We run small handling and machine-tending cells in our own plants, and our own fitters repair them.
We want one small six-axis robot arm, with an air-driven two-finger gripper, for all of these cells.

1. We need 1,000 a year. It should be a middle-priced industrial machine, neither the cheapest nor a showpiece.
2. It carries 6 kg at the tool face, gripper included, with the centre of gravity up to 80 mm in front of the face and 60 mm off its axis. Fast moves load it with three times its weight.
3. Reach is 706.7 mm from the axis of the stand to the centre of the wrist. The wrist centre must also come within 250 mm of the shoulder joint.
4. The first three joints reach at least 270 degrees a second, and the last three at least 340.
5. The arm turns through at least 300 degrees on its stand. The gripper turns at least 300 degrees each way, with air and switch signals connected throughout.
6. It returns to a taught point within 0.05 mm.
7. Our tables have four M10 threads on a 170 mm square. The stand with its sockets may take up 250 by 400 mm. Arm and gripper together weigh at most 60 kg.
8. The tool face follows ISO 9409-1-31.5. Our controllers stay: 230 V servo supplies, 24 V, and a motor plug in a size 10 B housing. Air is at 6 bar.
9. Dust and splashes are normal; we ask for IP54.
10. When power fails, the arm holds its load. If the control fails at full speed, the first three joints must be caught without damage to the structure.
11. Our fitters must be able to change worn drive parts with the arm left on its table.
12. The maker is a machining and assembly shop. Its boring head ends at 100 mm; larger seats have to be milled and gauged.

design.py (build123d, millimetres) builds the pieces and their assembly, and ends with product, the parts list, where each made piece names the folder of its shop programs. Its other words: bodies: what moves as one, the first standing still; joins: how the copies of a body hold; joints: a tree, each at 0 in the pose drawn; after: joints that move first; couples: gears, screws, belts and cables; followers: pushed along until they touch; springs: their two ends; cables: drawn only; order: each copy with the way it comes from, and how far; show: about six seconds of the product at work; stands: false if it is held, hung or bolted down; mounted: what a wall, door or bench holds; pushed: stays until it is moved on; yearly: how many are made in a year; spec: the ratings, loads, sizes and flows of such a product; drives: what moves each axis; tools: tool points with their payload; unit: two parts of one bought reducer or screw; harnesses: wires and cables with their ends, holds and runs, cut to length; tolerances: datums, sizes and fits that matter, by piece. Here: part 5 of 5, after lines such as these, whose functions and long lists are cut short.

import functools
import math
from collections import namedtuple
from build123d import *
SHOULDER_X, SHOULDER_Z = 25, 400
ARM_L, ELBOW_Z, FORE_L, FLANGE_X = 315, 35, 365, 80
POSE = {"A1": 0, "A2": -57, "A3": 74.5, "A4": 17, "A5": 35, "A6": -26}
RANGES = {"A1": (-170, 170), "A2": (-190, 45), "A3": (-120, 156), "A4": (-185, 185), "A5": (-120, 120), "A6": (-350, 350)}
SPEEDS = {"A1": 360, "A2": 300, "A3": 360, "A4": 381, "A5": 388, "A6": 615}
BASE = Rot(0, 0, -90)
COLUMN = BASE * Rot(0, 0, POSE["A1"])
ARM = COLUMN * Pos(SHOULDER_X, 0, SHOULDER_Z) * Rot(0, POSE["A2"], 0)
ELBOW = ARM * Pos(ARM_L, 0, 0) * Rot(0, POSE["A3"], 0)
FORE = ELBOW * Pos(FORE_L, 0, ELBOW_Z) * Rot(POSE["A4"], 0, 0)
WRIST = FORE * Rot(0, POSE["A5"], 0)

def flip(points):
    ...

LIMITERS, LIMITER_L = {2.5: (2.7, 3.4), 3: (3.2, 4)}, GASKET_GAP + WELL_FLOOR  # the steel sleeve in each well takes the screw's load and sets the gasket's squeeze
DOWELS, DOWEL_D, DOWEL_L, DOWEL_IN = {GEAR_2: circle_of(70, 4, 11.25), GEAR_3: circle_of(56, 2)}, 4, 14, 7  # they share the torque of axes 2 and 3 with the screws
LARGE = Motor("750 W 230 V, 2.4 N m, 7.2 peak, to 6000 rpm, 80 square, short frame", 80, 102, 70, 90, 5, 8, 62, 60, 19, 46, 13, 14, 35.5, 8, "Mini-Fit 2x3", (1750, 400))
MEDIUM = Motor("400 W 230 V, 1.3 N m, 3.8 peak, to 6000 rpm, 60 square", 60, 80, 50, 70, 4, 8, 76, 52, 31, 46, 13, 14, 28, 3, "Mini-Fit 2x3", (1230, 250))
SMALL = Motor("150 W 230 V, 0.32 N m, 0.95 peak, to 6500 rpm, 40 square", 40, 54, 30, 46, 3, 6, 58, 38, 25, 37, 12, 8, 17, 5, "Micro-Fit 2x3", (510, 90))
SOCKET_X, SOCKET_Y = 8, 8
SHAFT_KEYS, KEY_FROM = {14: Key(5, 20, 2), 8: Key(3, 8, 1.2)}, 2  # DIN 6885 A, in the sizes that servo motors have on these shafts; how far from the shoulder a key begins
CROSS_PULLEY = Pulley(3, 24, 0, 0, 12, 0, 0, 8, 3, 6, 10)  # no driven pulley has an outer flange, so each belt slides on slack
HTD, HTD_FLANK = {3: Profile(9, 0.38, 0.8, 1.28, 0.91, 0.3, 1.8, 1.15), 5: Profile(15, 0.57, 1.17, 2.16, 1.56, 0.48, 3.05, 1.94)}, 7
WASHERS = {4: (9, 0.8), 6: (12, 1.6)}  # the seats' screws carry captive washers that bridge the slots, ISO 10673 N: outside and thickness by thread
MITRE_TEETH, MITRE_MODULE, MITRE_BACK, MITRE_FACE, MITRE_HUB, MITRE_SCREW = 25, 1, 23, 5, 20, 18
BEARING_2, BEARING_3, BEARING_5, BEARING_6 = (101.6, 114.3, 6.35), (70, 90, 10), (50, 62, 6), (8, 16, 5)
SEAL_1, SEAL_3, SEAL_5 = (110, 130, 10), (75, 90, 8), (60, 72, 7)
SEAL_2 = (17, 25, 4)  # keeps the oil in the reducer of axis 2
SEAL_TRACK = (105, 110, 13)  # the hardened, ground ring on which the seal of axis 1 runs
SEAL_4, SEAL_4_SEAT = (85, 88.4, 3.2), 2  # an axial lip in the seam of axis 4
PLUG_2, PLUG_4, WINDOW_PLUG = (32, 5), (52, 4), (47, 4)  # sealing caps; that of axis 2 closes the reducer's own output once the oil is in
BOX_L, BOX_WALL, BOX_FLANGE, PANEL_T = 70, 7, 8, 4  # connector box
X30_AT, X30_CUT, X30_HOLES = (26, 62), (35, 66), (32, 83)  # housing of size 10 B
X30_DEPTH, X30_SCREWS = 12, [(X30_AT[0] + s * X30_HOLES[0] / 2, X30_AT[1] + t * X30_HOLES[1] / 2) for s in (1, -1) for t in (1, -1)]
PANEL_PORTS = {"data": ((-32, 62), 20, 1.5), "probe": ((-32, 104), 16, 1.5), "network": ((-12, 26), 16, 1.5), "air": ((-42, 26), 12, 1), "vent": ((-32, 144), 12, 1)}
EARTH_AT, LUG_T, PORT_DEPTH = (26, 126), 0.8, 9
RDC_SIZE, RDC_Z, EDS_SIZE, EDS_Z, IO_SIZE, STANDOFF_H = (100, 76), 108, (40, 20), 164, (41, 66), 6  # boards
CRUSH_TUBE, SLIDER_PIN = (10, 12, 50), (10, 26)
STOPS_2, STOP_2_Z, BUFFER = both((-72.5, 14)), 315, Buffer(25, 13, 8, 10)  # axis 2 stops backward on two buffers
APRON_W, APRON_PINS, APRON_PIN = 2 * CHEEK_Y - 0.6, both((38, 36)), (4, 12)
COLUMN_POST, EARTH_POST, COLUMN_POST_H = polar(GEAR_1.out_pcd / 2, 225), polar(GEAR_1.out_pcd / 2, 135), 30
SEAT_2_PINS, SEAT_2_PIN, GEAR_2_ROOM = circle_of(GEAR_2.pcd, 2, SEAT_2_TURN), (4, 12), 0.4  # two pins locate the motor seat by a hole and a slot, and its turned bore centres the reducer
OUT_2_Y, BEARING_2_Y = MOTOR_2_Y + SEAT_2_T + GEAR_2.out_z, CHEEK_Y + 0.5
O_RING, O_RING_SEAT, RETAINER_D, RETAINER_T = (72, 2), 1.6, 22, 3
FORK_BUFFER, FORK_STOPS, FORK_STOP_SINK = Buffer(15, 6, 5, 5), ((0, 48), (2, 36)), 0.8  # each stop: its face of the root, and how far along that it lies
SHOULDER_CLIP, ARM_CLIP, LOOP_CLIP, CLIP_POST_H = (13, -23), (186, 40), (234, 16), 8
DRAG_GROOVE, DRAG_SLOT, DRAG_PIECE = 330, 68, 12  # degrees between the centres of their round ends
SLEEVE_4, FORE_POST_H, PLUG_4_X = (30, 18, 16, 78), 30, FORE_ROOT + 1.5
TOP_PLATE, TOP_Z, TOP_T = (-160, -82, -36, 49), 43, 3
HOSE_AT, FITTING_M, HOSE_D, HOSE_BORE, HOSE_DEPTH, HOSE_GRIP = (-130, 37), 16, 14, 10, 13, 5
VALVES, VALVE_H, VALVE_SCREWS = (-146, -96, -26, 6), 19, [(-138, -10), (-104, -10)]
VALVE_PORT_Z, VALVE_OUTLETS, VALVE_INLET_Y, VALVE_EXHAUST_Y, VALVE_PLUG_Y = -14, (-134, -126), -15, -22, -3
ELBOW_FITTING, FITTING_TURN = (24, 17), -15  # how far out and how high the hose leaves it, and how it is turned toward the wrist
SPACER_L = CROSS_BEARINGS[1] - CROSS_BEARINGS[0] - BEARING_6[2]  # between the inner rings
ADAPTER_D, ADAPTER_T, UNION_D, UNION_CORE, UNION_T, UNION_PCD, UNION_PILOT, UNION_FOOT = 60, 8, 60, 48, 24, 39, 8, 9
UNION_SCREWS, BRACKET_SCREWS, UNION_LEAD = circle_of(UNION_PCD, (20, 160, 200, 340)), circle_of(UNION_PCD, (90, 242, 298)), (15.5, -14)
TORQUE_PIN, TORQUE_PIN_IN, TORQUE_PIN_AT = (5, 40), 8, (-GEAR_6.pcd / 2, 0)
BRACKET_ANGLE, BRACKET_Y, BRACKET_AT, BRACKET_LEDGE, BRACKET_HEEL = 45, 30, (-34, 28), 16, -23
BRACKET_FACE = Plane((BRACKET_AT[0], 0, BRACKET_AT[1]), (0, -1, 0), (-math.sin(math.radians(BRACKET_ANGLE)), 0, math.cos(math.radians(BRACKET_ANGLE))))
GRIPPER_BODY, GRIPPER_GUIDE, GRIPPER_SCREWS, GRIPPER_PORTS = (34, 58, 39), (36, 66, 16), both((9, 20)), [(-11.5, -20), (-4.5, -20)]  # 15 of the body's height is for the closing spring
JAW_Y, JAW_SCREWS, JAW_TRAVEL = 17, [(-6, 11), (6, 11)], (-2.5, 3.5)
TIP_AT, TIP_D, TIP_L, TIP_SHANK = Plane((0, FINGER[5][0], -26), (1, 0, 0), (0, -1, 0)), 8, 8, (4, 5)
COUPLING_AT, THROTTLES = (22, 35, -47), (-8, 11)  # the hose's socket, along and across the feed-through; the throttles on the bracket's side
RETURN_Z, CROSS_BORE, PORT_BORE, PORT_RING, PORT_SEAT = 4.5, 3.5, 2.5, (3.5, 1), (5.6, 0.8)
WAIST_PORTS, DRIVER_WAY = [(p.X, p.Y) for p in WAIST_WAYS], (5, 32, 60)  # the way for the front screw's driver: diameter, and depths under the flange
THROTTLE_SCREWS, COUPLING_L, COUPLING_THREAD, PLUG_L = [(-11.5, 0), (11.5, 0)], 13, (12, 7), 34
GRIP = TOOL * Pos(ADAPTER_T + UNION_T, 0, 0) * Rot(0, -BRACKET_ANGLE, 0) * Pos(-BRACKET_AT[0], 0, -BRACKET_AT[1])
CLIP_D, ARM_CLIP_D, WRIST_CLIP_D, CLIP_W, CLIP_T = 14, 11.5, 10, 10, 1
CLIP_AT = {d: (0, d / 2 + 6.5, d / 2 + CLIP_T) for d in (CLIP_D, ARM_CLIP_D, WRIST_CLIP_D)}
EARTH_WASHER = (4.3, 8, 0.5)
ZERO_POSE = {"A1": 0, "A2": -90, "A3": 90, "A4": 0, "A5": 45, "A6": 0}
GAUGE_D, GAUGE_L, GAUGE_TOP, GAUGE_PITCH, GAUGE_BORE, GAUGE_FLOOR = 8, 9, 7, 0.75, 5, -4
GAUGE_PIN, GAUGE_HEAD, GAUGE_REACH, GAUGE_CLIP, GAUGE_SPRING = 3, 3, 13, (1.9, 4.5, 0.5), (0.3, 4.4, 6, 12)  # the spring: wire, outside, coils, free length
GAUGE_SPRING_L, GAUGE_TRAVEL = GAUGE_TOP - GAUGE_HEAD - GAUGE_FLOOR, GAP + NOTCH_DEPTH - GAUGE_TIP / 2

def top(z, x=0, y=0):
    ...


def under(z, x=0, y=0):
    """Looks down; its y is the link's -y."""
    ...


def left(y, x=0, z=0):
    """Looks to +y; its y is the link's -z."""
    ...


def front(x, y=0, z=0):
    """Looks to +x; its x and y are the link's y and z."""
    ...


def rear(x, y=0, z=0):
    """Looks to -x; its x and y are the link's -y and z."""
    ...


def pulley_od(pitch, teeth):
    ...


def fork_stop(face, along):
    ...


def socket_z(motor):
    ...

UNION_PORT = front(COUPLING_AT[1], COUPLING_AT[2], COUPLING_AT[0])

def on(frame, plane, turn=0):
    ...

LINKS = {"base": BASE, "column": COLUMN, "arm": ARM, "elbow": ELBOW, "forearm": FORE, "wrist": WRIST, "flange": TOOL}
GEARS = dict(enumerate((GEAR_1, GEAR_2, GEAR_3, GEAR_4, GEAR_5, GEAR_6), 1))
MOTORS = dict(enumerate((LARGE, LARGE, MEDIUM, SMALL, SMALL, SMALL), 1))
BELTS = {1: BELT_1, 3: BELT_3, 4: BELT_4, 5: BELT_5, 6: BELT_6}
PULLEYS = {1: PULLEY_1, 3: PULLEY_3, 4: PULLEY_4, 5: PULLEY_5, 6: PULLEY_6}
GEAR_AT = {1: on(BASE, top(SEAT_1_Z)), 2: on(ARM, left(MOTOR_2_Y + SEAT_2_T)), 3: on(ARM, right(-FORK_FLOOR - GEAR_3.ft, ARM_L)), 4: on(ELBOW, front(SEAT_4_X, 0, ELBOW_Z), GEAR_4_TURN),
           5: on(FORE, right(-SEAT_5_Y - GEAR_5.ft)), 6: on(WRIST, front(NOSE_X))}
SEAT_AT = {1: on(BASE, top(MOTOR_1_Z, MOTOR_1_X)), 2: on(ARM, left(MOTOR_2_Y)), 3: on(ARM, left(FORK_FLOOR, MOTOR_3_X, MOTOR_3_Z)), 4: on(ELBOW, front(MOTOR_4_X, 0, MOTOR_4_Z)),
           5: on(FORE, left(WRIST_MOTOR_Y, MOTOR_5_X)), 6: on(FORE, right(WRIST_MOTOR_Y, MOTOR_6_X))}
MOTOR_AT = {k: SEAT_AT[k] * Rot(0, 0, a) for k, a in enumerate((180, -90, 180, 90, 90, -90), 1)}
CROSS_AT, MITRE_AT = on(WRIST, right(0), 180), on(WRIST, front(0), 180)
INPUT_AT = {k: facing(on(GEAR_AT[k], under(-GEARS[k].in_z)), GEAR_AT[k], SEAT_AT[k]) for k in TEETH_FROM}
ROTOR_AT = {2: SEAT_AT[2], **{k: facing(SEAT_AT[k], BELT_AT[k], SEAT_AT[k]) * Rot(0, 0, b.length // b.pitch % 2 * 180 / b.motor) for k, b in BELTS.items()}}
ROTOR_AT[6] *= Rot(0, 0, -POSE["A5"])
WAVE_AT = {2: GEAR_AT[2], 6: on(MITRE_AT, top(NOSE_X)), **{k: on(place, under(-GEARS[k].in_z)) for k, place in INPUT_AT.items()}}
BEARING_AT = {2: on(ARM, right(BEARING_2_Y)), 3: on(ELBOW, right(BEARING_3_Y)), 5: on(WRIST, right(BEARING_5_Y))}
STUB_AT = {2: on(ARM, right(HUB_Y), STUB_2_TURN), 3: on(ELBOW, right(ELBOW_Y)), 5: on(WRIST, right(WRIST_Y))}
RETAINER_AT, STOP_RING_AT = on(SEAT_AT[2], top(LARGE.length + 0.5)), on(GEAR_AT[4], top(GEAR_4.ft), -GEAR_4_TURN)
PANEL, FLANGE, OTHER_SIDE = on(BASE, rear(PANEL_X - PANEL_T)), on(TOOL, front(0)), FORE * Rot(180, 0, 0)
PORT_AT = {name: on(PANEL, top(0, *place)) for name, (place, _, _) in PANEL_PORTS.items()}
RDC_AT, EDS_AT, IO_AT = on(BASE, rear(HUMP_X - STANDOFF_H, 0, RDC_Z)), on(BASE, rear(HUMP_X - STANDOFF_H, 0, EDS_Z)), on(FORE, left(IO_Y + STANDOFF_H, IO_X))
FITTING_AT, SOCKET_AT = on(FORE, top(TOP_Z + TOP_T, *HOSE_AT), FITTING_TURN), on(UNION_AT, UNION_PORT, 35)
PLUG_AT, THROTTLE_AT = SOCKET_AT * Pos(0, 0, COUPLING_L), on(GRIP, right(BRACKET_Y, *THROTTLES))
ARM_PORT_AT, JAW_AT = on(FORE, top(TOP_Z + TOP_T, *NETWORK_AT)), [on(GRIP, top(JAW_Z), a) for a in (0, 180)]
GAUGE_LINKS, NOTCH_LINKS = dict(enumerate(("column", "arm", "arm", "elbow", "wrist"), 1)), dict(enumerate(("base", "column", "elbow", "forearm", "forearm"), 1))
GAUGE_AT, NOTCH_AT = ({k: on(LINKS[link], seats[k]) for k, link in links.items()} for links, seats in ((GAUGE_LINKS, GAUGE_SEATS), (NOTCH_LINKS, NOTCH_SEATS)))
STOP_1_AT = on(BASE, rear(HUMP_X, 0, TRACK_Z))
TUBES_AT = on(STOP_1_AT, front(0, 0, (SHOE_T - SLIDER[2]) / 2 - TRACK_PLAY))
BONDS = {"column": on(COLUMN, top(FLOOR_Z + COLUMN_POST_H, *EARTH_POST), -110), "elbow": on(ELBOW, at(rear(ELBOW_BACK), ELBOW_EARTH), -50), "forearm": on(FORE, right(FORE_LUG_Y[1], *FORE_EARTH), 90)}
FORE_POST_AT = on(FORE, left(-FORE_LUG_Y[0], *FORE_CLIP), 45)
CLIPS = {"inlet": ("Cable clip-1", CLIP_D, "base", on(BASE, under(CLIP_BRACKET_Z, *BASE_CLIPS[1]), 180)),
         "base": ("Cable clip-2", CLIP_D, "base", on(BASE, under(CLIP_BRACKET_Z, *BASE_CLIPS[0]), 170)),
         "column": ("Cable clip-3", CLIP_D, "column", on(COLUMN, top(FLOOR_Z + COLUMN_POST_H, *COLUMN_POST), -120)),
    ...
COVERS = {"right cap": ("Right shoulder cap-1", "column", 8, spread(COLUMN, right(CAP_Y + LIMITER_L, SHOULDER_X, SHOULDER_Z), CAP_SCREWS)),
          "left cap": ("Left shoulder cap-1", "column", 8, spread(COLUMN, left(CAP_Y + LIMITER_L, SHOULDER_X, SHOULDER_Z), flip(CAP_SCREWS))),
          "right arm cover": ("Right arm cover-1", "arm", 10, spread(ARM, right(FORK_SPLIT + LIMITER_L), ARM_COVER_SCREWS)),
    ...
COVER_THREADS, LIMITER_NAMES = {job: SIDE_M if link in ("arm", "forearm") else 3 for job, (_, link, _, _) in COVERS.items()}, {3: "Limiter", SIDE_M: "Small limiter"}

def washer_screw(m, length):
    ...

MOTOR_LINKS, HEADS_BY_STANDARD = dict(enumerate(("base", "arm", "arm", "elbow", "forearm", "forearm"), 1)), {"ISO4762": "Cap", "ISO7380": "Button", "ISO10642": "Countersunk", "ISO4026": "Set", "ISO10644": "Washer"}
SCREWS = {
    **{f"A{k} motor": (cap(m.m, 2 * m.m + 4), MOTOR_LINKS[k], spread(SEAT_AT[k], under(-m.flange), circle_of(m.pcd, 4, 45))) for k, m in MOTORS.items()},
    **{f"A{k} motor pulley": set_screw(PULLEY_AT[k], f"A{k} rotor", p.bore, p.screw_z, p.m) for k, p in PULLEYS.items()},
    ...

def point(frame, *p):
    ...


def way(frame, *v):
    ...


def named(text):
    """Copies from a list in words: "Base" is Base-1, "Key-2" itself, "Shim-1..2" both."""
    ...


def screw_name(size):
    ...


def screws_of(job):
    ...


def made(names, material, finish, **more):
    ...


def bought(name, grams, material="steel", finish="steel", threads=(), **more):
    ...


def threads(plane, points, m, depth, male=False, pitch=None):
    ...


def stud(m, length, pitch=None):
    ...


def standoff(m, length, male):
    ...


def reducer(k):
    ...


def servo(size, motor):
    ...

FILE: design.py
def pulley(p):
    reach = p.hub_d / 2 if p.screw_z < p.hub else pulley_od(p.pitch, p.teeth) / 2 - HTD[p.pitch].depth
    return bought(f"timing pulley HTD {p.pitch}M, {p.teeth} teeth, {HTD[p.pitch].width} mm belt, bore {p.bore}, keyway", p.grams, "aluminium", "aluminium",
                  threads(front(reach, 0, p.screw_z), [(0, 0)], p.m, reach - p.bore / 2 - SHAFT_KEYS[p.bore].out))


def bearing(name, size, grams):
    return {f"{name} {ring} ring": bought("thin section bearing {} x {} x {}, radial, sealed, clearance C3".format(*size), round(grams * share)) for ring, share in (("inner", 0.35), ("outer", 0.65))}


def hinge(name, link, frame, moves=None, axis=(0, 0, 1), **more):
    return {"name": name, "type": "hinge", "on": link, "moves": moves or name, "at": point(frame), "axis": way(frame, *axis), **more}


def put(names, frame, travel=60, *v):
    """It comes along the frame's z, unless another way is given."""
    return {"put": [names] if names[0] == "@" else named(names), "from": way(frame, *v), "travel": travel}


def fasten(job, travel=60):
    return {"put": screws_of(job), "from": way(SCREWS[job][2][0]), "travel": travel}


def group(name, *steps):
    return {"group": name, "steps": [{"put": named(steps[0])}, *steps[1:]]}


def unit(k):
    return f"A{k} reducer, A{k} reducer output, A{k} wave generator"


def motor_group(k):
    case, rotor, seat, wheel = DRIVE_PIECES[k]
    return group(f"A{k} motor", f"{case}, {rotor}", put(seat, SEAT_AT[k]), fasten(f"A{k} motor", 140), put(MOTOR_KEYS[k], ROTOR_AT[k], 60, *AHEAD), put(wheel, SEAT_AT[k]), fasten(f"A{k} motor pulley"))


def gauge_group(k):
    return group(f"A{k} gauge", f"Gauge cartridge-{k}", put(f"Gauge spring-{k}", GAUGE_AT[k], 20), put(f"Gauge pin-{k}", GAUGE_AT[k], 30), put(f"Gauge clip-{k}", GAUGE_AT[k], 10, *BACK))


def gauge_in(k, travel=30):
    return put(f"@A{k} gauge", GAUGE_AT[k], travel)


def notch_in(k):
    return put(f"Gauge notch-{k}", NOTCH_AT[k], 20)


def limiters_of(job):
    before = sum(len(COVERS[j][3]) for j in list(COVERS)[:list(COVERS).index(job)] if COVER_THREADS[j] == COVER_THREADS[job])
    return f"{LIMITER_NAMES[COVER_THREADS[job]]}-{before + 1}..{before + len(COVERS[job][3])}"


def cover_on(job, seal):
    piece, _, _, (place, *_) = COVERS[job]
    return group(job, piece, put(limiters_of(job), place, 10, *DOWN)), put(seal, place), put("@" + job, place), fasten(job)


def clip_on(name, travel=60):
    return put(CLIPS[name][0], CLIPS[name][3], travel), fasten(f"{name} clip", travel)


def earth_on(link, travel=60):
    return put(f"Earth washer-{list(BONDS).index(link) + 1}", BONDS[link], travel), fasten(f"{link} earth", travel)


def belt_on(k):  # looped round the motor's pulley, it slides onto the driven one while the motor is loose; the motor is then drawn back in its slots
    return {"put": named(f"A{k} belt"), "in_place": "wound"}


WHITE, GREY, BLACK = "#f1ede4", "#6f7174", "#17171a"
DRIVE_PIECES = {1: ("Large motor-1", "Large motor rotor-1", "A1 motor seat-1", "A1 motor pulley-1"), 2: ("Large motor-2", "Large motor rotor-2", "A2 motor seat-1", "A2 wave generator-1"),
                3: ("Medium motor-1", "Medium motor rotor-1", "A3 motor seat-1", "A3 motor pulley-1"), 4: ("Small motor-1", "Small motor rotor-1", "A4 motor seat-1", "A4 motor pulley-1"),
                5: ("Small motor-2", "Small motor rotor-2", "Wrist motor seat-1", "A5 motor pulley-1"), 6: ("Small motor-3", "Small motor rotor-3", "Wrist motor seat-2", "A6 motor pulley-1")}
DRIVEN_PULLEYS = {**{k: f"A{k} input pulley-1" for k in INPUT_AT}, 6: "Cross pulley-1"}
MOTOR_KEYS = dict(enumerate(named("Key-1..3, Small key-1..3"), 1))
TORQUES = {1: (153, 350), 2: (178, 450), 3: (82, 170), 4: (20, 56), 5: (17, 43), 6: (7, 23)}  # N m, rated and peak: within the reducer's rating and the geared motor's at 68% efficiency
GRIPPER = "two-finger parallel gripper, closed by spring and air, opened by air, size 64, 6 mm a jaw, 250 N at 6 bar, with two position switches"
UNION, COUPLING = "rotary union 60 for robot tools, two air ways 8 bar and four slip rings 24 V 1 A", "hybrid coupling, two air lines and four poles"
MOVING = {
    "column": "Column, Column cheek, Cheek pin-1..2, A1 cable sleeve, Column post-1..2, Saddle lid, Right shoulder cap, Left shoulder cap, A2 sealing cap, A1 reducer output, A2 reducer output, "
              "A2 bearing outer ring, Buffer-1..2, Cable clip-3, Earth washer-1, A1 seal track, Saddle gasket, Cap gasket-1..2, Column apron, Apron pin-1..2, Output dowel-1..4, Gauge cartridge-1, Gauge spring-1, Gauge notch-2",
    "arm": "Upper arm, Right arm cover, Left arm cover, Arm gasket-1..2, A2 reducer, A2 motor seat, A2 O-ring, Large motor-2, A2 bearing inner ring, A3 reducer, A3 belt, A3 motor seat, "
           "Medium motor, A3 bearing outer ring, Fork buffer-1..2, Gauge cartridge-2..3, Gauge spring-2..3, A2 stub shaft, A2 seal, Seat pin-1..2, "
           "Cable clip-4, Arm clip-1..2, Clip post-1",
    "elbow": "Elbow housing, Elbow cover, Elbow gasket, A3 reducer output, A3 seal, A3 bearing inner ring, A3 stub shaft, A3 cable sleeve, Output dowel-5..6, A4 reducer, A4 belt, A4 motor seat, "
             "A4 motor collar, Small motor-1, Stop ring, Clip post-2, Arm clip-3, Wrist clip-1, Earth washer-2, A4 seal, Belt window cap, Gauge cartridge-4, Gauge spring-4, Gauge notch-3",
    "forearm": "Forearm, A4 reducer output, A4 cable sleeve, Forearm tie post, Forearm sealing cap, Belt cover-1..2, Belt gasket-1..2, Interface plate, Valve island, IO board, Board standoff-7..9, "
               "Arm network socket, Hose elbow, Wrist motor seat-1..2, Small motor-2..3, A5 belt, A6 belt, A5 reducer, A5 bearing outer ring, A5 stop block-1..2, A5 stop pad-1..2, "
               "Interface gasket, Wrist clip-2, Earth washer-3, Gauge notch-4..5",
    "wrist": "Wrist body, Wrist lid, A5 reducer output, A5 seal, A5 bearing inner ring, A5 stub shaft, Wrist gasket, Cross bearing outer ring-1..2, A6 reducer, Gauge cartridge-5, Gauge spring-5, "
             "Torque pin, Rotary union housing, Hose socket, Hose plug",
    "flange": "Tool flange, A6 reducer output, Flange pin, Tool adapter, Rotary union rotor, Angle bracket, Throttle block, Gripper, Port O-ring-1..8",
    "left jaw": "Gripper jaw-1, Finger-1, Finger tip-1", "right jaw": "Gripper jaw-2, Finger-2, Finger tip-2", "drag stop": "Drag stop",
    **{f"A{k} rotor": ", ".join([*DRIVE_PIECES[k][1::2], MOTOR_KEYS[k]]) + ", Wave retainer" * (k == 2) for k in GEARS},
    **{f"A{k} gauge": f"Gauge pin-{k}, Gauge clip-{k}" for k in GAUGE_AT},
    **{f"A{k} input": f"A{k} wave generator, {DRIVEN_PULLEYS[k]}" for k in INPUT_AT}, "A6 input": "A6 wave generator, Mitre gear-2, Small key-6",
    "cross shaft": "Cross shaft, Mitre gear-1, Cross pulley, Small key-4..5, Cross bearing inner ring-1..2, Shim-1..2, Bearing spacer",
}
PRESSED = {"Base": "Gauge notch-1", "Seal carrier": "A1 seal", "Column": "A1 cable sleeve, A1 seal track, Cheek pin-1..2, Apron pin-1..2, Output dowel-1..4, Gauge cartridge-1",
           "Column apron": "Apron pin-1..2", "A2 stub shaft": "A2 bearing inner ring", "A2 reducer output": "A2 sealing cap",
           "Column cheek": "Gauge notch-2", "Upper arm": "A2 stub shaft, Seat pin-1..2, Gauge cartridge-2..3", "A2 reducer": "A2 seal", "A1 stop slider": "Slider pin", "Slider pin": "A1 crush tube-1..2",
           "Elbow housing": "A3 seal, A4 seal, Belt window cap, Output dowel-5..6, Gauge notch-3, Gauge cartridge-4", "A3 stub shaft": "A3 bearing inner ring",
           "Forearm": "A4 cable sleeve, Forearm sealing cap, Gauge notch-4..5", "Wrist body": "A5 seal, Gauge cartridge-5",
           "A5 stub shaft": "A5 bearing inner ring, Cross bearing outer ring-1..2", "Tool flange": "Flange pin", "A6 reducer": "Torque pin", "Finger-1": "Finger tip-1", "Finger-2": "Finger tip-2"}
BONDED = {"A5 stop block-1": "A5 stop pad-1", "A5 stop block-2": "A5 stop pad-2"}
AHEAD, BACK, LEFT, RIGHT, DOWN = (1, 0, 0), (-1, 0, 0), (0, 1, 0), (0, -1, 0), (0, 0, -1)
ORDER = [
    {"put": ["Base-1"]},
    *(group(f"A{k} gear", unit(k), put(DRIVEN_PULLEYS[k], INPUT_AT[k]), fasten(f"A{k} pulley"), *[put("A4 motor collar", INPUT_AT[k]), fasten("A4 collar")] * (k == 4)) for k in INPUT_AT),
    *(motor_group(k) for k in BELTS),
    *(gauge_group(k) for k in GAUGE_AT),
    # axis 1
    notch_in(1), put("@A1 gear", BASE, 120), fasten("A1 flange"), put("@A1 motor", BASE, 170, *DOWN), belt_on(1), fasten("A1 seat", 150),
    put("Seal carrier", BASE), fasten("seal carrier"), put("A1 seal", BASE), put("Clip bracket", BASE, 60, *DOWN), fasten("clip bracket"),
    group("A1 stop", "A1 stop slider", put("Slider pin", TUBES_AT), put("A1 crush tube-1", TUBES_AT), put("A1 crush tube-2", TUBES_AT, 60, *DOWN)),
    put("@A1 stop", STOP_1_AT), put("A1 stop cover", STOP_1_AT), fasten("A1 stop"),
    group("column", "Column", put("A1 cable sleeve, A1 seal track", COLUMN, 60, *DOWN), put("Cheek pin-1..2", COLUMN, 60, *RIGHT), put("Apron pin-1..2", COLUMN, 170), gauge_in(1, 100)), put("@column", COLUMN, 120),
    fasten("A1 output", 260), fasten("access holes", 170), put("Column post-1..2", COLUMN, 240),
    # the cable set is laid through base and column and clipped there while the floor is open; its tail hangs out of the column's window
    put("Cable clip-3", COLUMN, 100, *RIGHT), fasten("column clip", 200), *earth_on("column", 200), *clip_on("base"), *clip_on("inlet"),
    put("Board standoff-1..6", PANEL), put("Resolver board, Memory board", PANEL), fasten("base boards"), put("Box gasket-1", PANEL), put("Connector box", PANEL), fasten("connector box", 100),
    put("Floor gasket", BASE, 60, *DOWN), put("Floor plate", BASE, 60, *DOWN), fasten("floor plate"),
    # axis 2
    put("Column apron", COLUMN, 170),
    group("A2 drive", "Large motor-2, Large motor rotor-2", put("A2 motor seat", SEAT_AT[2]), fasten("A2 motor", 110), put("A2 seal", SEAT_AT[2]), put("Key-2", ROTOR_AT[2], 60, *AHEAD), put("A2 O-ring", SEAT_AT[2]),
          put(unit(2), SEAT_AT[2]), put("Wave retainer", SEAT_AT[2]), fasten("A2 retainer"), put("A2 sealing cap", SEAT_AT[2])),
    group("upper arm", "Upper arm", *(put(f"Fork buffer-{k}", on(ARM, fork_stop(*stop))) for k, stop in enumerate(FORK_STOPS, 1)), gauge_in(2), gauge_in(3),
          put("A2 stub shaft", STUB_AT[2]), put("A2 bearing inner ring, A2 bearing outer ring", STUB_AT[2]), put("Seat pin-1..2", SEAT_AT[2]), put("@A2 drive", SEAT_AT[2], 140), fasten("A2 flange")),
    put("@upper arm", ARM, 200, *RIGHT), put("Output dowel-1..4", SEAT_AT[2]), fasten("A2 output"),
    # the tail is drawn through the cheek's window and out of its cap's opening as the cheek goes on; only then is it fed into the arm, plugged and clipped
    group("cheek", "Column cheek", notch_in(2)), put("@cheek", BEARING_AT[2], 80), fasten("cheek", 80),
    {"put": named("Cable clip-4"), "path": [way(STUB_AT[2], *v) for v in ((0, 10, 0), (0, 0, 60))]}, fasten("shoulder clip"),
    # axes 3 and 4
    group("elbow", "Elbow housing", put("A3 seal, Output dowel-5..6", ELBOW, 60, *LEFT), notch_in(3), put("@A4 gear", GEAR_AT[4], 90), put("Stop ring", GEAR_AT[4]), fasten("A4 flange"),
          put("A4 seal", GEAR_AT[4]), gauge_in(4)),
    put("@elbow", ARM, 160, *AHEAD), put("@A3 gear", ARM, 90, *LEFT), fasten("A3 flange"), fasten("A3 output", 130), put("@A3 motor", SEAT_AT[3], 170), belt_on(3), fasten("A3 seat"),
    group("A3 stub", "A3 stub shaft", put("A3 bearing inner ring, A3 bearing outer ring", STUB_AT[3], 40, *DOWN), put("A3 cable sleeve", STUB_AT[3])),
    put("@A3 stub", STUB_AT[3]), fasten("A3 stub"), put("Clip post-1..2", STUB_AT[3]), *clip_on("arm"), *clip_on("loop"), *clip_on("stub"),
    put("@A4 motor", ELBOW, 190, *BACK), belt_on(4), fasten("A4 seat", 170), put("Belt window cap", ELBOW, 30, *RIGHT),
    group("forearm", "Forearm", put("A4 cable sleeve", FORE, 40, *BACK), notch_in(4), notch_in(5)), put("Drag stop", GEAR_AT[4]), put("@forearm", GEAR_AT[4], 110), fasten("A4 output", 280),
    put("Forearm sealing cap", GEAR_AT[4], 130), *clip_on("elbow"), *earth_on("elbow"), put("Forearm tie post", FORE_POST_AT, 120),
    {"put": named("Wrist clip-2"), "path": [way(FORE, *v) for v in ((15, 0, 0), (0, 100, 0))]}, fasten("forearm clip", 100), *earth_on("forearm"),

    # axes 5 and 6
    group("wrist", "Wrist body", put("A5 seal", WRIST, 60, *LEFT), gauge_in(5)),
    put("@wrist", FORE, 120, *AHEAD), put("@A5 gear", FORE, 60, *LEFT), fasten("A5 flange"), fasten("A5 output", 110),
    group("cross shaft", "A5 stub shaft", put("Cross bearing inner ring-1, Cross bearing outer ring-1", CROSS_AT, 40, *DOWN),
          put("Bearing spacer", CROSS_AT), put("Cross bearing inner ring-2, Cross bearing outer ring-2", CROSS_AT),
          put("Cross shaft", CROSS_AT), put("Shim-1", CROSS_AT, 40, *DOWN), put("Shim-2", CROSS_AT), put("Small key-4..5", CROSS_AT, 40, *AHEAD), put("Mitre gear-1", CROSS_AT, 40, *DOWN),
          fasten("cross mitre"), put("Cross pulley", CROSS_AT), fasten("cross pulley"), put("A5 bearing inner ring, A5 bearing outer ring", STUB_AT[5], 60, *DOWN)),
    put("@cross shaft", STUB_AT[5]), fasten("A5 stub"), put("A5 stop block-1..2", CROSS_AT), fasten("A5 stop"), put("A5 stop pad-1..2", CROSS_AT),
    group("A6 gear", unit(6), put("Torque pin", GEAR_AT[6]), put("Small key-6", MITRE_AT, 40, *AHEAD), put("Mitre gear-2", MITRE_AT, 40, *DOWN), fasten("A6 mitre")), put("@A6 gear", GEAR_AT[6], 70), fasten("A6 flange"),
    *(step for k in (5, 6) for step in (put(f"@A{k} motor", SEAT_AT[k], 120), belt_on(k), fasten(f"A{k} seat"))),
    put("Wrist gasket", WRIST), put("Wrist lid", WRIST), fasten("wrist lid"), group("flange", "Tool flange", put("Flange pin", FLANGE)), put("@flange", FLANGE), fasten("A6 output"),
    # boards, valves and sockets
    put("Board standoff-7..9", IO_AT), put("IO board", IO_AT), fasten("arm board"),
    group("interface", "Interface plate", put("Valve island, Arm network socket", FORE, 40, *DOWN), fasten("valve island"), put("Hose elbow", FORE)),
    put("Interface gasket", FORE), put("@interface", FORE), fasten("interface plate"),
    group("panel", "Connector plate", put("Motor socket, Data socket, Probe socket, Network socket, Air inlet, Exhaust silencer", PANEL), fasten("motor socket"), fasten("earth"), put("Earth nut", PANEL, 40, *DOWN)),
    put("Box gasket-2", PANEL), put("@panel", PANEL), fasten("connector plate"),
    # covers
    put("Saddle gasket", COLUMN, 130, *BACK), put("Saddle lid", COLUMN, 130, *BACK), fasten("saddle lid", 160), put("Buffer-1..2", COLUMN, 160),
    *cover_on("right cap", "Cap gasket-1"), *cover_on("left cap", "Cap gasket-2"), *cover_on("right arm cover", "Arm gasket-1"), *cover_on("left arm cover", "Arm gasket-2"),
    *cover_on("elbow cover", "Elbow gasket"), *cover_on("right belt cover", "Belt gasket-1"), *cover_on("left belt cover", "Belt gasket-2"),
    # the tool
    put("Tool adapter", FLANGE), fasten("adapter"), *(group(f"finger {k}", f"Finger-{k}", put(f"Finger tip-{k}", on(place, TIP_AT), 30)) for k, place in enumerate(JAW_AT, 1)),
    group("union", "Rotary union housing, Rotary union rotor", put("Hose socket", SOCKET_AT)), put("@union", FLANGE), fasten("feed-through"),
    group("bracket", "Angle bracket", put("Port O-ring-3..4", FLANGE, 20, *DOWN), put("Port O-ring-5..8", THROTTLE_AT), put("Throttle block", THROTTLE_AT), fasten("throttle block")),
    put("@bracket", FLANGE), {"put": screws_of("bracket")[:1], "path": [way(FLANGE, *v) for v in ((0, 0, 17), (0, 60, 0))]}, {**fasten("bracket"), "put": screws_of("bracket")[1:]},
    put("Port O-ring-1..2", GRIP, 20, *DOWN), put("Gripper, Gripper jaw-1..2", GRIP, 40, *DOWN), fasten("gripper", 40),
    put("@finger 1", GRIP, 40, *DOWN), put("@finger 2", GRIP, 40, *DOWN), fasten("left finger"), fasten("right finger"), put("Hose plug", PLUG_AT),
]

# Sockets of the boards: x, y, and the nets of their pins.
# On one board, sockets with 24 V have other pin counts than those with 3.3 V, and the resolvers share two housings of different size, so that no plug fits where it does harm.
MEMORY_NETS, ARM_NETS = ("+3V3", "GND", "SDA", "SCL"), ("+24V", "GND", "ARM_A", "ARM_B", "PE")
DATA_NETS, PROBE_NETS = ("+24V_IN", "GND", "LINK_A", "LINK_B", None, None), ("+3V3", "GND", "PROBE_1", "PROBE_2")
VALVE_NETS, TOOL_NETS = ("+24V", "VALVE_1", "VALVE_2", "VALVE_3"), ("+24V_TOOL", "GND", "SWITCH_1", "SWITCH_2", None, None)
NETWORK_NETS = ("TX+", "TX-", "RX+", "RX-", "PE")
RESOLVER_NETS = {k: ("EXC_" + "AB"[k > 3], "GND", f"TEMP{k}", "GND", "PE", f"SIN{k}_P", f"SIN{k}_N", f"COS{k}_P", f"COS{k}_N", "PE") for k in GEARS}
RDC_SOCKETS = [(-20, -32, (*RESOLVER_NETS[1], *RESOLVER_NETS[2], *RESOLVER_NETS[3])), (19, -32, (*RESOLVER_NETS[4], *RESOLVER_NETS[5], *RESOLVER_NETS[6], "PE", None)),
               (-42, -6, DATA_NETS), (27, -5, ARM_NETS), (-26, -5, PROBE_NETS), (0, 31, MEMORY_NETS)]
IO_SOCKETS = [(-12, 13, ARM_NETS), (-12, 0, VALVE_NETS), (-12, -13, TOOL_NETS)]
COLOURS = ("red", "black", "yellow", "blue")
PHASES = {"U": "black", "V": "brown", "W": "grey", "PE": "green-yellow", "BRAKE": "red", "BRAKE_0V": "blue"}
LEADS = {LARGE: (20, 4.4), MEDIUM: (22, 2.6), SMALL: (24, 1.2)}  # wire gauge and rated amps


def end(copy, by, place, **more):
    return {"on": named(copy)[0], "by": by, "at": point(place), "out": way(place), "row": way(place, *AHEAD), **more}


def motor_end(k, by, y):
    """The housings beyond axis 4 go on after their wires have passed its sleeve."""
    return end(DRIVE_PIECES[k][0], by, on(MOTOR_AT[k], front(SOCKET_X, y, socket_z(MOTORS[k]))), keyed="by the side of the link on which its branch ends",
               **({"after": screws_of("cheek" if k == 2 else f"A{k} seat")[0]} if k > 1 else {}), fitted_in_place=k > 4)


def socket_end(board, k, **more):
    return {"board": board + "-1", "ref": f"J{k}", **more}


def bond(link, copy, after):
    """A ring terminal under a screw and a toothed washer that hold nothing else."""
    return end(copy, "ring M4", on(BONDS[link], Plane((0, 0, 0), (0, 0, 1), AHEAD)), after=after)


def hold(frame, p=(), along=AHEAD, **more):
    return {"at": point(frame, *p), "along": way(frame, *along), **more}


def braided(*via):
    return {"via": list(via), "cover": "braid"}


def wires(nets, a, b, size="AWG26 PTFE"):
    return [[net, f"{a}.{pin}", f"{b}.{pin}", f"{size} {colour}", 0.2] for pin, (net, colour) in enumerate(zip(nets, COLOURS), 1)]


def cable(kind, d, nets, a, b):
    return {"kind": kind, "d": d, "from": a, "to": b, "cores": [[net, str(pin), str(pin), colour, 0.05] for pin, (net, colour) in enumerate(zip(nets, COLOURS), 1)]}


def pairs(nets, a, b, first=0):
    """Thin twisted and screened pairs that lie loose, and so bear the twist in the hollow axes. The drain wires of two pairs are crimped into each fifth pin."""
    return [{"kind": f"2x{0.14 if nets[k] == '+24V' else 0.05} screened robot cable, twisted pair, 600 V", "d": 2.2 if nets[k] == "+24V" else 1.7, "from": a, "to": b,
             "cores": [[nets[pin], str(first + pin + 1), str(pin + 1), colour, 0.3 if nets[k] == "+24V" else 0.05] for pin, colour in ((k, "white"), (k + 1, "blue"), (k - k % 5 + 4, "screen"))]}
            for k in range(len(nets)) if k % 5 in (0, 2)]


def air_line(a, b):
    return {"kind": "PU hose 3x2", "d": 3, "from": a, "to": b}


def lead(name, after, nets, a, b, *run):
    return {"name": name, "after": after, "ends": {"a": a, "b": b}, "runs": [{"via": ["a", *run, "b"], "cover": "twisted"}], "wires": wires(nets, "a", "b")}


def inner_end(copy, by, place, **more):
    return end(copy, by, on(place, under(-PORT_DEPTH)), **({"pitch": 1.6} if by == "solder" else {}), **more)


X30_BACK = on(PANEL, under(-X30_DEPTH, *X30_AT))
X30_PINS = {**{str(n + 1): point(X30_BACK, 4.5 * (n % 6 - 2.5), 6 * (n // 6 - 3), 0) for n in range(42)}, "PE1": point(X30_BACK, 0, -28, 0), "PE2": point(X30_BACK, 0, 28, 0)}
EARTH_WIRE = "AWG18 PTFE flex 600 V green-yellow"
LOOP_2 = ((-32, -62, 279), (-38, -80, 264), (-16, -86, 254), (6, -84, 280), (24, -83, 330), (37, -76, 379))
LOOP_3 = ((188, -82, 28), (167, -83, 2), (198, -83, -26), (255, -82, -30), (308, -80, -20))
CABLE_SET = {
    "name": "Cable set", "after": "Column post-2",
    "ends": {
        "x30": end("Motor socket", "ferrule", X30_BACK, pins=X30_PINS),
        "earth": end("Connector plate", "ring M4", on(PANEL, Plane((*EARTH_AT, -PANEL_T), DOWN, RIGHT))),
        "star": {"by": "splice", **hold(BASE, (-165, 40, 22), LEFT)},
        "bond": bond("column", "Column post-2", "Column post-2"), "bond3": bond("elbow", "Elbow housing", "Wrist clip-1"), "bond4": bond("forearm", "Forearm", "Wrist clip-2"),
        "air": inner_end("Air inlet", "fitting", PORT_AT["air"]), "vent": inner_end("Exhaust silencer", "fitting", PORT_AT["vent"]),
        "net": inner_end("Network socket", "JST SH 5", PORT_AT["network"]), "armnet": inner_end("Arm network socket", "JST SH 5", ARM_PORT_AT),
        **{f"m{k}": motor_end(k, m.plug, SOCKET_Y) for k, m in MOTORS.items()}, **{f"r{k}": motor_end(k, "JST GH 10", -SOCKET_Y) for k in MOTORS},
        **{f"rdc{k}": socket_end("Resolver board", k, after=screws_of("base boards")[0]) for k in (1, 2, 4)}, "io": socket_end("IO board", 1, after="IO board-1", fitted_in_place=True),
        **{name: end("Valve island", "fitting", on(FORE, rear(VALVES[0], y, TOP_Z + VALVE_PORT_Z))) for name, y in (("valves", VALVE_INLET_Y), ("exhaust", VALVE_EXHAUST_Y))},
    },
    "holds": {
        **{name: hold(place, CLIP_AT[d], by=copy, after=copy) for name, (copy, d, _, place) in CLIPS.items()},
        "box": hold(BASE, (-139, 0, 23), (1, 0, -0.4)), "board": hold(BASE, (-160, 0, 50), (0, 0, 1)),
        "axis2": hold(ARM, (35, -45, 13), (0.45, 1, -0.7)), "axis3": hold(ARM, (116, -36, 28), (1, -0.8, 0)),
        "axis4": hold(ELBOW, (-36, -20, -18), (-1, 0.1, -0.25)), "axis6": hold(FORE, (-148, -4, -30)),
    },
    "runs": [
        ["x30", 115, "box"], ["x30", 65, "earth"], ["air", 95, "box"], ["vent", 150, "box"], ["net", 95, "box"], ["star", 51, "box"], ["box", 40, "board"],
        ["box", 51, point(BASE, -116, -12, 19), "inlet", 65, "base"], ["box", 62, "m1"], ["box", 72, "r1"], ["board", 47, "rdc1"], ["board", 45, "rdc2"], ["board", 75, "rdc4"],
        ["base", 335, point(BASE, 0, 0, 70), point(BASE, 0, 0, 235), "column"], ["column", 75, "bond"],
        # the bundle swings across axis 2 and winds round axis 3, each in one plane and without twist; a loop beside each takes up the slack
        braided("column", 257, *(point(COLUMN, *p) for p in LOOP_2), "shoulder"),
        braided("shoulder", 54, point(ARM, 31, -66, 16), "axis2", 106, point(ARM, 54, -28, 2), point(ARM, 88, -24, 18), "axis3", 80, point(ARM, 150, -65, 33), "arm"),
        ["axis2", 60, point(ARM, 22, -55, 34), "m2"], ["axis2", 80, point(ARM, 12, -54, 38), "r2"],
        ["axis3", 55, "m3"], ["axis3", 70, "r3"],
        braided("arm", 145, point(ARM, 218, -65, -2), point(ARM, 244, -66, -8), point(ARM, 260, -76, 12), "loop", 264, *(point(ARM, *p) for p in LOOP_3), "stub"),
        ["stub", 130, point(ELBOW, -8, -72, 9), point(ELBOW, -8, -42, -5), "axis4", 37, "elbow"],
        ["axis4", 85, point(ELBOW, -45, -8, 0), point(ELBOW, -22, -8, 22), "m4"], ["axis4", 95, point(ELBOW, -48, -4, -6), point(ELBOW, -24, 8, 22), "r4"], ["axis4", 60, "bond3"],
        # axis 4 twists it over the whole length of the elbow, from the rear cover into the forearm
        ["elbow", 285, point(ELBOW, -30, 0, ELBOW_Z), point(ELBOW, 80, 0, ELBOW_Z), point(ELBOW, 155, 0, ELBOW_Z), "forearm", 33, "axis6"],
        ["forearm", 120, point(FORE, -166, 26, -18), point(FORE, -172, 28, 14), point(FORE, -154, 19, 25), "armnet"], ["forearm", 115, point(FORE, -168, -20, -22), point(FORE, -176, -28, 10), point(FORE, -168, -34, 34), "bond4"],
        ["forearm", 150, point(FORE, -168, 22, -22), point(FORE, -186, 20, 12), point(FORE, -174, -12, 28), "valves"],
        ["forearm", 150, point(FORE, -168, 22, -22), point(FORE, -190, 18, 12), point(FORE, -176, -19, 28), "exhaust"], ["forearm", 80, point(FORE, -167, 42, -13), "io"],
        ["axis6", 75, "m5"], ["axis6", 90, "r5"], ["axis6", 60, "m6"], ["axis6", 55, "r6"],
    ],
    "wires": [*([net if net == "PE" else f"A{k}_{net}", "star.1" if net == "PE" else f"x30.{6 * k + pin - 6}", f"m{k}.{pin}", f"AWG{LEADS[m][0] if pin < 5 else 24} PTFE flex 600 V {colour}",
                 LEADS[m][1] if pin < 4 else 0.4] for k, m in MOTORS.items() for pin, (net, colour) in enumerate(PHASES.items(), 1)),
              ["PE", "x30.PE1", "earth.1", "1.5 mm2 green-yellow"], ["PE", "x30.PE2", "star.1", "1.5 mm2 green-yellow"], ["PE", "star.1", "rdc2.31", "AWG22 PTFE flex 600 V green-yellow"],
              *(["PE", "star.1", f"{lug}.1", EARTH_WIRE] for lug in ("bond", "bond3", "bond4"))],
    "cables": [*(pair for k in GEARS for pair in pairs(RESOLVER_NETS[k], f"rdc{1 + (k > 3)}", f"r{k}", (k - 1) % 3 * len(RESOLVER_NETS[k]))), *pairs(ARM_NETS, "rdc4", "io"),
               *pairs(NETWORK_NETS, "net", "armnet"), air_line("air", "valves"), air_line("exhaust", "vent")],
}
HOSE_L, HOSE_BOW = 350, ((-71, 126, 48), (-43, 148, 26), (-18, 162, 0), (4, 165, -27), (21, 158, -51), (37, 143, -75), (50, 121, -92))
TOOL_HOSE = {
    "name": "Tool hose", "after": "Hose elbow-1",
    "ends": {"io": socket_end("IO board", 3, after=screws_of("interface plate")[0]), "tool": end("Hose plug", "fitting", on(PLUG_AT, top(PLUG_L - HOSE_DEPTH)), pitch=1, after="Hose plug-1"),
             **{f"valve{k}": end("Valve island", "fitting", on(FORE, left(VALVES[3], x, TOP_Z + VALVE_PORT_Z))) for k, x in enumerate(VALVE_OUTLETS, 1)}},
    "holds": {"throat": hold(FITTING_AT, (0, 0, -TOP_T), (0, 0, 1)), "arm grip": hold(FITTING_AT, (0, ELBOW_FITTING[0] - HOSE_GRIP, ELBOW_FITTING[1]), LEFT, by="Hose elbow-1"),
              "tool grip": hold(PLUG_AT, (0, 0, PLUG_L - HOSE_GRIP), (0, 0, 1), by="Hose plug-1", after="Hose plug-1")},
    "runs": [["io", 102, point(FORE, -164, 40, 20), "throat"], ["valve1", 40, "throat"], ["valve2", 40, "throat"], ["throat", 33, point(FITTING_AT, 0, 4.5, 12.5), "arm grip"],
             {"via": ["arm grip", HOSE_L, *(point(FORE, *p) for p in HOSE_BOW), "tool grip"], "cover": f"conduit {HOSE_BORE}"}, ["tool grip", HOSE_DEPTH - HOSE_GRIP, "tool"]],
    "wires": wires(TOOL_NETS, "io", "tool"),
    "cables": [air_line("valve1", "tool"), air_line("valve2", "tool")],
}

product = {
    "name": "Compact six-axis robot arm, 6 kg, 706.7 mm reach, with parallel gripper",
    "yearly": 1000,
    "pieces": {
        # The foundry delivers the castings solution treated and aged to T6; the shop has no such step for A356
        **made("Base, Connector box", "aluminium A356", GREY + " paint"),
        **made("Column, Column cheek, Upper arm, Elbow housing, Forearm, Wrist body", "aluminium A356", WHITE + " paint"),
        **made("Right arm cover, Left arm cover, Belt cover, Elbow cover, Right shoulder cap, Left shoulder cap", "PC-ABS", WHITE + " plastic"),
        **made("Floor gasket, Box gasket, Interface gasket, Wrist gasket", "rubber NBR", "grey rubber"),
        **made("Arm gasket, Belt gasket, Elbow gasket, Cap gasket, Saddle gasket", "foam", "grey rubber"),
        **made("Column apron, A5 stop pad", "TPU", WHITE + " plastic"),  # 95 Shore A; renewed after a crash
        **made("Saddle lid, Interface plate, Wrist lid", "aluminium 5052-H32", WHITE + " paint"),
        **made("Connector plate", "aluminium 5052-H32", "aluminium"), **made("A1 crush tube", "aluminium 6063-T6", "aluminium"),
        **made("Floor plate, Clip bracket, A1 stop cover, A1 motor seat, A3 motor seat, A4 motor seat, Wrist motor seat", "mild steel S235", "zinc steel"),
        **made("A5 stop block, Drag stop", "structural steel S355", "zinc steel"),
        **made("Seal carrier, A2 motor seat, A4 motor collar, A4 cable sleeve, Finger", "aluminium 6061-T6", "aluminium"),
        **made("A1 input pulley, A3 input pulley, A4 input pulley, A5 input pulley", "aluminium 7075-T6", "aluminium"),
        **made("Tool adapter, Angle bracket", "aluminium 6061-T6", "black anodised"),
        **made("A2 stub shaft, A3 stub shaft, A5 stub shaft, Cross shaft, Stop ring, Wave retainer", "steel C45", "blackened steel"),
        **made("Tool flange, A1 stop slider", "alloy steel 42CrMo4", "blackened steel"),
        **made("Gauge cartridge", "stainless steel 303", "stainless steel", threads=threads(top(GAUGE_TOP), [(0, 0)], GAUGE_D, 4.2, True, GAUGE_PITCH)),
        **made("Gauge pin, Gauge notch, Finger tip", "stainless steel 303", "stainless steel"), **made("Gauge spring", "stainless steel 304", "stainless steel"),
        **made("A1 cable sleeve, A3 cable sleeve", "acetal (POM)", "white plastic"),
        **made("Resolver board, Memory board, IO board", "FR4", "green plastic"),
        **{name: part for k in GEARS for name, part in reducer(k).items()},
        **servo("Large", LARGE), **servo("Medium", MEDIUM), **servo("Small", SMALL),
        **{f"A{k} motor pulley": pulley(p) for k, p in PULLEYS.items()}, "Cross pulley": pulley(CROSS_PULLEY),
        **{f"A{k} belt": bought(f"timing belt round-tooth {b.pitch} mm, {HTD[b.pitch].width} wide, endless, {b.length} long, {b.length // b.pitch} teeth", round(b.length * b.pitch ** 2 / 400),
                                "rubber", "black rubber", flexible=True) for k, b in BELTS.items()},
        "Mitre gear": bought("mitre gear, module 1, 25 teeth, bore 8, keyway, hardened steel", 25, threads=threads(front(MITRE_HUB / 2, 0, MITRE_SCREW), [(0, 0)], 3, 4.8)),
        **bearing("A2 bearing", BEARING_2, 86), **bearing("A3 bearing", BEARING_3, 135), **bearing("A5 bearing", BEARING_5, 36),
        "Cross bearing inner ring": {"bought": "BEARING 688"}, "Cross bearing outer ring": {"bought": "BEARING 688"},
        **{f"A{k} seal": bought("radial shaft seal {} x {} x {}, NBR".format(*size), grams, "rubber NBR", "black rubber") for k, size, grams in ((1, SEAL_1, 60), (2, SEAL_2, 2), (3, SEAL_3, 25), (5, SEAL_5, 15))},
        **{name: bought("sealing end cap {} x {}, NBR on steel".format(*size), grams, "rubber NBR", "black rubber") for name, size, grams in (("A2 sealing cap", PLUG_2, 8), ("Forearm sealing cap", PLUG_4, 15))},
        "Belt window cap": bought("sealing end cap {} x {}, NBR on steel".format(*WINDOW_PLUG), 15, "rubber NBR", WHITE + " paint"),
        "A4 seal": bought("axial lip seal {} x {} x {}, NBR".format(*SEAL_4), 1.3, "rubber NBR", "grey rubber"),
        "A1 seal track": bought("seal running ring {} x {} x {}, 60 HRC, plunge ground to Ra 0.4".format(*SEAL_TRACK), 84, "bearing steel 100Cr6"),
        "A2 O-ring": {"bought": "ORING {}x{}".format(*O_RING)}, "Port O-ring": {"bought": "ORING {}x{}".format(*PORT_RING)},
        "Key": bought("parallel key DIN6885 A 5 x 5 x 20, steel C45", 3.71, "steel C45"), "Shim": bought("shim ring 8 x 10 x 1, steel", 0.2),
        "Small key": bought("parallel key DIN6885 A 3 x 3 x 8, steel C45", 0.52, "steel C45"), "Bearing spacer": bought(f"bearing spacer 8 x 10 x {SPACER_L}, steel", 2.3),
        "Cheek pin": {"bought": "ISO2338 6x16"}, "Seat pin": {"bought": "ISO2338 {}x{}".format(*SEAT_2_PIN)}, "Flange pin": {"bought": "ISO2338 5x12"},
        "Apron pin": {"bought": "ISO2338 {}x{}".format(*APRON_PIN)},
        "Output dowel": bought(f"hardened dowel pin {DOWEL_D} m6 x {DOWEL_L}, 60 HRC", 1.4, "bearing steel 100Cr6"), "Gauge clip": {"bought": f"DIN6799 {GAUGE_CLIP[0]}"},
        "Slider pin": bought("slotted spring pin {} x {}, light duty, ISO 13337".format(*SLIDER_PIN), 5.5, "spring steel", "blackened steel"),
        **{name: bought("split compression limiter for M{}, {} x {} x {}, steel".format(m, *LIMITERS[m], LIMITER_L), 0.1, finish="zinc steel") for m, name in LIMITER_NAMES.items()},
        "Earth washer": bought("toothed lock washer {} x {} x {}, DIN 6797 A".format(*EARTH_WASHER), 0.14, finish="zinc steel"),
        "Earth nut": {"bought": "ISO4032 M4"}, **{screw_name(size): {"bought": size, "finish": "zinc steel"} for size, _, _ in SCREWS.values() if not size.startswith("ISO10644")},
        **{screw_name(washer_screw(m, length)): bought(f"socket cap screw M{m} x {length} with captive plain washer, ISO 10644, class 8.8", grams, finish="zinc steel", threads=stud(m, length - WASHERS[m][1]))
           for m, length, grams in ((4, 12, 2.3), (6, 18, 7.2))},
        "Board standoff": standoff(3, STANDOFF_H, 6), "Column post": standoff(4, COLUMN_POST_H, 8),
        "Clip post": standoff(4, CLIP_POST_H, 8), "Forearm tie post": standoff(4, FORE_POST_H, 8),
        **{name: bought(f"stop buffer {b.d} x {b.high}, polyurethane on a steel plate, stud M{b.m}", grams, finish="#e2dccb plastic", threads=stud(b.m, b.stud))
           for name, b, grams in (("Buffer", BUFFER, 17), ("Fork buffer", FORK_BUFFER, 4))},
        **{name: bought(f"P-clip {d} mm, band {CLIP_W} wide, nylon, M4", 2, "PA6", "black plastic") for name, d in (("Cable clip", CLIP_D), ("Arm clip", ARM_CLIP_D), ("Wrist clip", WRIST_CLIP_D))},
        "Motor socket": bought("heavy-duty connector, bulkhead housing 10 B with 42 crimp poles and two leading earth contacts, 250 V 10 A", 190, "aluminium", "grey paint"),
        **{name: bought(text, grams, "brass", "nickel", stud(PANEL_PORTS[port][1], PORT_DEPTH, PANEL_PORTS[port][2])) for name, port, text, grams in (
            ("Data socket", "data", "M17 panel socket, 8 poles, thread M20", 45), ("Probe socket", "probe", "M12 panel socket, 4 poles, A-coded, thread M16", 22),
            ("Network socket", "network", "M12 panel socket, 4 poles and screen, D-coded, thread M16, header at its back", 22), ("Air inlet", "air", "bulkhead push-in fitting, 6 to 3 mm, thread M12", 14),
            ("Exhaust silencer", "vent", "sintered exhaust silencer on a bulkhead push-in fitting 3 mm, thread M12", 10))},
        "Arm network socket": bought("M8 panel socket, 4 poles and screen, rear mounting, thread M10, header at its back", 5, "brass", "nickel", stud(10, TOP_T, 0.75)),
        "Valve island": bought("valve island, three 5/2 solenoid valves with spring return, 24 V 0.6 W, 7 bar, ducted exhaust", 95, "aluminium", "grey plastic", threads(top(0), VALVE_SCREWS, 3, 6)),
        "Hose elbow": bought(f"elbow fitting M16 for corrugated conduit {HOSE_BORE}", 12, "PA6", "black plastic", stud(FITTING_M, TOP_T + 1, 1)),
        "Hose socket": bought(COUPLING + ", socket with thread M12", 14, "aluminium", BLACK + " paint", stud(*COUPLING_THREAD, 1)),
        "Hose plug": bought(COUPLING + f", plug for conduit {HOSE_BORE}", 18, "PA6", "#c8682a plastic"),
        "Throttle block": bought("twin flow control valve for flange mounting", 22, "aluminium", BLACK + " paint"),
        "Rotary union housing": bought(UNION, 95, "aluminium", BLACK + " paint", threads(UNION_PORT, [(0, 0)], COUPLING_THREAD[0], COUPLING_THREAD[1] + 2, pitch=1)),
        "Rotary union rotor": bought(UNION, 115, "aluminium", BLACK + " paint", threads(top(UNION_T), BRACKET_SCREWS, 4, 11)),
        "Torque pin": bought("hardened dowel pin {} m6 x {}, 60 HRC".format(*TORQUE_PIN), 6.1, "bearing steel 100Cr6", "blackened steel"),
        "Gripper": bought(GRIPPER, 310, "aluminium", "#35363a paint", threads(top(0), GRIPPER_SCREWS, 4, 11)), "Gripper jaw": bought(GRIPPER, 45, threads=threads(under(-0.5), flip(JAW_SCREWS), 3, 6)),
    },
    "bodies": {"base": ["Base-1"], **{name: named(text) + [s for job in SCREWS if SCREWS[job][1] == name for s in screws_of(job)]
                                      + [s for job in COVERS if COVERS[job][1] == name for s in named(limiters_of(job))] for name, text in MOVING.items()}},
    # The screws of the reducers are of class 12.9. All but those of the plastic covers and the earth points are set with medium thread locker, which is not listed
    "joins": [*([piece, *named(host), "press"] for host, text in PRESSED.items() for piece in named(text)), ["A3 cable sleeve-1", "A3 stub shaft-1", "snap"],
              *([piece, *named(host), "glue"] for host, text in BONDED.items() for piece in named(text)),
              *([piece, COVERS[job][0], "press"] for job in COVERS for piece in named(limiters_of(job))),
              ["Hose plug-1", "Hose socket-1", "press"]],  # the plug is held by the coupling's own latch

    "joints": [
        *(hinge(name, link, LINKS[moves], moves, axis, range=[end - POSE[name] for end in RANGES[name]])
          for name, link, moves, axis in zip(POSE, LINKS, list(LINKS)[1:], ((0, 0, 1), LEFT, LEFT, AHEAD, LEFT, AHEAD))),
        *({"name": name, "type": "slide", "on": "flange", "moves": name, "at": point(frame), "axis": way(frame, *LEFT), "range": list(JAW_TRAVEL)} for name, frame in zip(("left jaw", "right jaw"), JAW_AT)),
        *(hinge(f"A{k} rotor", MOTOR_LINKS[k], ROTOR_AT[k]) for k in GEARS),
        *(hinge(f"A{k} input", MOTOR_LINKS[k], WAVE_AT[k], axis=DOWN if k in (3, 5) else (0, 0, 1)) for k in INPUT_AT),
        hinge("A6 input", "wrist", MITRE_AT), hinge("cross shaft", "wrist", CROSS_AT),
        hinge("drag stop", "forearm", STOP_RING_AT, range=[(DRAG_PIECE - DRAG_SLOT) / 2, (DRAG_SLOT - DRAG_PIECE) / 2]),
        *({"name": f"A{k} gauge", "type": "slide", "on": link, "moves": f"A{k} gauge", "at": point(GAUGE_AT[k]), "axis": way(GAUGE_AT[k], *DOWN), "range": [0, GAUGE_TRAVEL],
           "after": {f"A{k}": ZERO_POSE[f"A{k}"] - POSE[f"A{k}"]}} for k, link in GAUGE_LINKS.items()),
    ],
    "couples": [
        *({"follows": "A2 rotor" if k == 2 else f"A{k} input", "drive": f"A{k}", "ratio": g.ratio if k == 2 else -g.ratio, "between": named(f"A{k} wave generator, A{k} reducer output"), "unit": True}
          for k, g in GEARS.items()),
        {"follows": "cross shaft", "drive": "A6 input", "ratio": -1, "between": ["Mitre gear-1", "Mitre gear-2"]},
        *({"follows": f"A{k} rotor", "drive": "cross shaft" if k == 6 else f"A{k} input", "between": [DRIVE_PIECES[k][3], DRIVEN_PULLEYS[k]], "belt": f"A{k} belt-1"} for k in BELTS),
    ],
    "followers": [{"joint": "drag stop", "between": ["Drag stop-1", "Stop ring-1"], "pushed": True}],
    "springs": [{"copy": f"Gauge spring-{k}", "from": [link, point(GAUGE_AT[k], 0, 0, GAUGE_FLOOR)], "to": [f"A{k} gauge", point(GAUGE_AT[k], 0, 0, GAUGE_FLOOR + GAUGE_SPRING_L)]}
                for k, link in GAUGE_LINKS.items()],
    "drives": [
        *({"joint": f"A{k}", "by": list(DRIVE_PIECES[k][:2]), "rated": rated, "peak": peak, "speed": SPEEDS[f"A{k}"], "brake": True, **({"with": "A5"} if k == 6 else {})} for k, (rated, peak) in TORQUES.items()),
        *({"joint": name, "by": ["Gripper-1", f"Gripper jaw-{k}"], "rated": 125, "peak": 125, "speed": 200} for k, name in enumerate(("left jaw", "right jaw"), 1)),
    ],
    "tools": [{"on": "Tool flange-1", "at": point(FLANGE), "payload_kg": 6}],
    # Supplies, all from the controller, which holds the servo amplifiers, the brake outputs and the stop circuit:
    # - 230 V three-phase from six amplifiers, through the motor socket: 4.4 A each to axes 1 and 2, 2.6 A to axis 3, 1.2 A each to axes 4 to 6, three times that for seconds
    # - 24 V, 0.4 A to each spring-applied brake, through the motor socket; a stop or a loss of power closes them
    # - 24 V, 0.7 A, fused at 1 A, through the data socket to the resolver board, which excites the six resolvers from 12 V of its own, reads them and the winding sensors,
    #   gives 3.3 V to the memory board and the zeroing probe, and passes 24 V on to the IO board: three valves of 25 mA, and the gripper's switches behind a fuse of 0.2 A
    # - air at 6 bar from the air inlet to the valve island, whose first valve works the gripper through hose, coupling, rotary union and throttles,
    #   and at rest gives air to the gripper's closing side;
    #   a second hose takes the valves' exhaust back to the silencer in the connector plate
    # - earth, through the motor socket's leading contacts: to the connector plate, and from a star point to each motor, to earth screws of their own in column, elbow and forearm,
    #   and through the resolver board to all screens; the upper arm is earthed by its two motors
    "harnesses": [
        CABLE_SET, TOOL_HOSE,
        lead("Data lead", "Connector box-1", DATA_NETS, inner_end("Data socket", "solder", PORT_AT["data"]), socket_end("Resolver board", 3), 115),
        lead("Probe lead", "Connector box-1", PROBE_NETS, inner_end("Probe socket", "solder", PORT_AT["probe"]), socket_end("Resolver board", 5), 105),
        lead("Memory lead", "Memory board-1", MEMORY_NETS, socket_end("Memory board", 1), socket_end("Resolver board", 6), 42),
        lead("Valve lead", "IO board-1", VALVE_NETS, socket_end("IO board", 2), end("Valve island", "JST GH 4", on(FORE, rear(VALVES[0], VALVE_PLUG_Y, TOP_Z + VALVE_PORT_Z))), 115, point(FORE, -166, 40, 8)),
        {"name": "Gripper lead", "runs": [["socket", 58, point(GRIP, -33, 16, 2), "gripper"]], "cables": [cable("4x0.08 sensor cable", 2.2, TOOL_NETS, "socket", "gripper")],
         "ends": {"socket": end("Rotary union rotor", "lead", on(FLANGE, top(ADAPTER_T + UNION_T, *UNION_LEAD))), "gripper": end("Gripper", "lead", on(GRIP, rear(-GRIPPER_BODY[0] / 2, 18, -17)))}},
    ],
    "order": ORDER,
    "show": [
        {"move": {"A2": 14, "A3": -4, "A5": -10, "left jaw": 3.5, "right jaw": 3.5}, "seconds": 0.9},
        {"move": {"left jaw": -2, "right jaw": -2}, "seconds": 0.3},
        {"move": {"A2": -28, "A3": 8, "A5": 20}, "seconds": 0.8},
        {"move": {"A1": 95, "A2": -20, "A3": -30, "A4": -60, "A5": 60, "A6": 206}, "seconds": 1.2},
        {"move": {"A2": 12, "A3": -2, "A4": -17, "A5": -17, "A6": 26}, "seconds": 0.9},
        {"move": {"left jaw": 3.5, "right jaw": 3.5}, "seconds": 0.3},
        {"move": {"A1": -80, "A2": -33, "A3": -15, "A4": 45, "A5": -85, "A6": -154}, "seconds": 1.5},
        {"move": {**dict.fromkeys(POSE, 0), "left jaw": 0, "right jaw": 0}, "seconds": 1},
    ],
    "tolerances": {
        # The shop's boring head ends at 100 mm, so the seat of the shoulder bearing is finish-milled and gauged
        "Column cheek": {"features": [{"at": [SHOULDER_X, -BEARING_2_Y - BEARING_2[2] / 2, SHOULDER_Z + BEARING_2[1] / 2], "size": "H7", "ra": 1.6}]},
        # Dowel holes are reamed through both pieces while they are screwed together: column and cheek, and likewise the bought outputs of axes 2 and 3 with their castings
        "together": [["Column", "Column cheek"]],
    },
    "stands": False,
    "mounted": ["Base-1"],
    "spec": {
        "grams": 51000,  # 50 kg of robot, and an estimated 1 kg of tool
        "loads": [{"on": "Tool flange-1", "newtons": 180, "way": list(DOWN), "at": point(FLANGE)}],  # the full payload at 3 g
        "flows": [{"of": "air", "bar": 6, "in": point(GRIP, *a), "out": point(GRIP, *b), "bore": 2} for (x, y), port in zip(GRIPPER_PORTS, WAIST_PORTS)
                  for a, b in ((BRACKET_FACE.from_local_coords((*port, -2)), (x, 2 - BRACKET_Y, THROTTLES[1])), ((x, 2 - BRACKET_Y, RETURN_Z), (x, y, 2)))],
    },
}
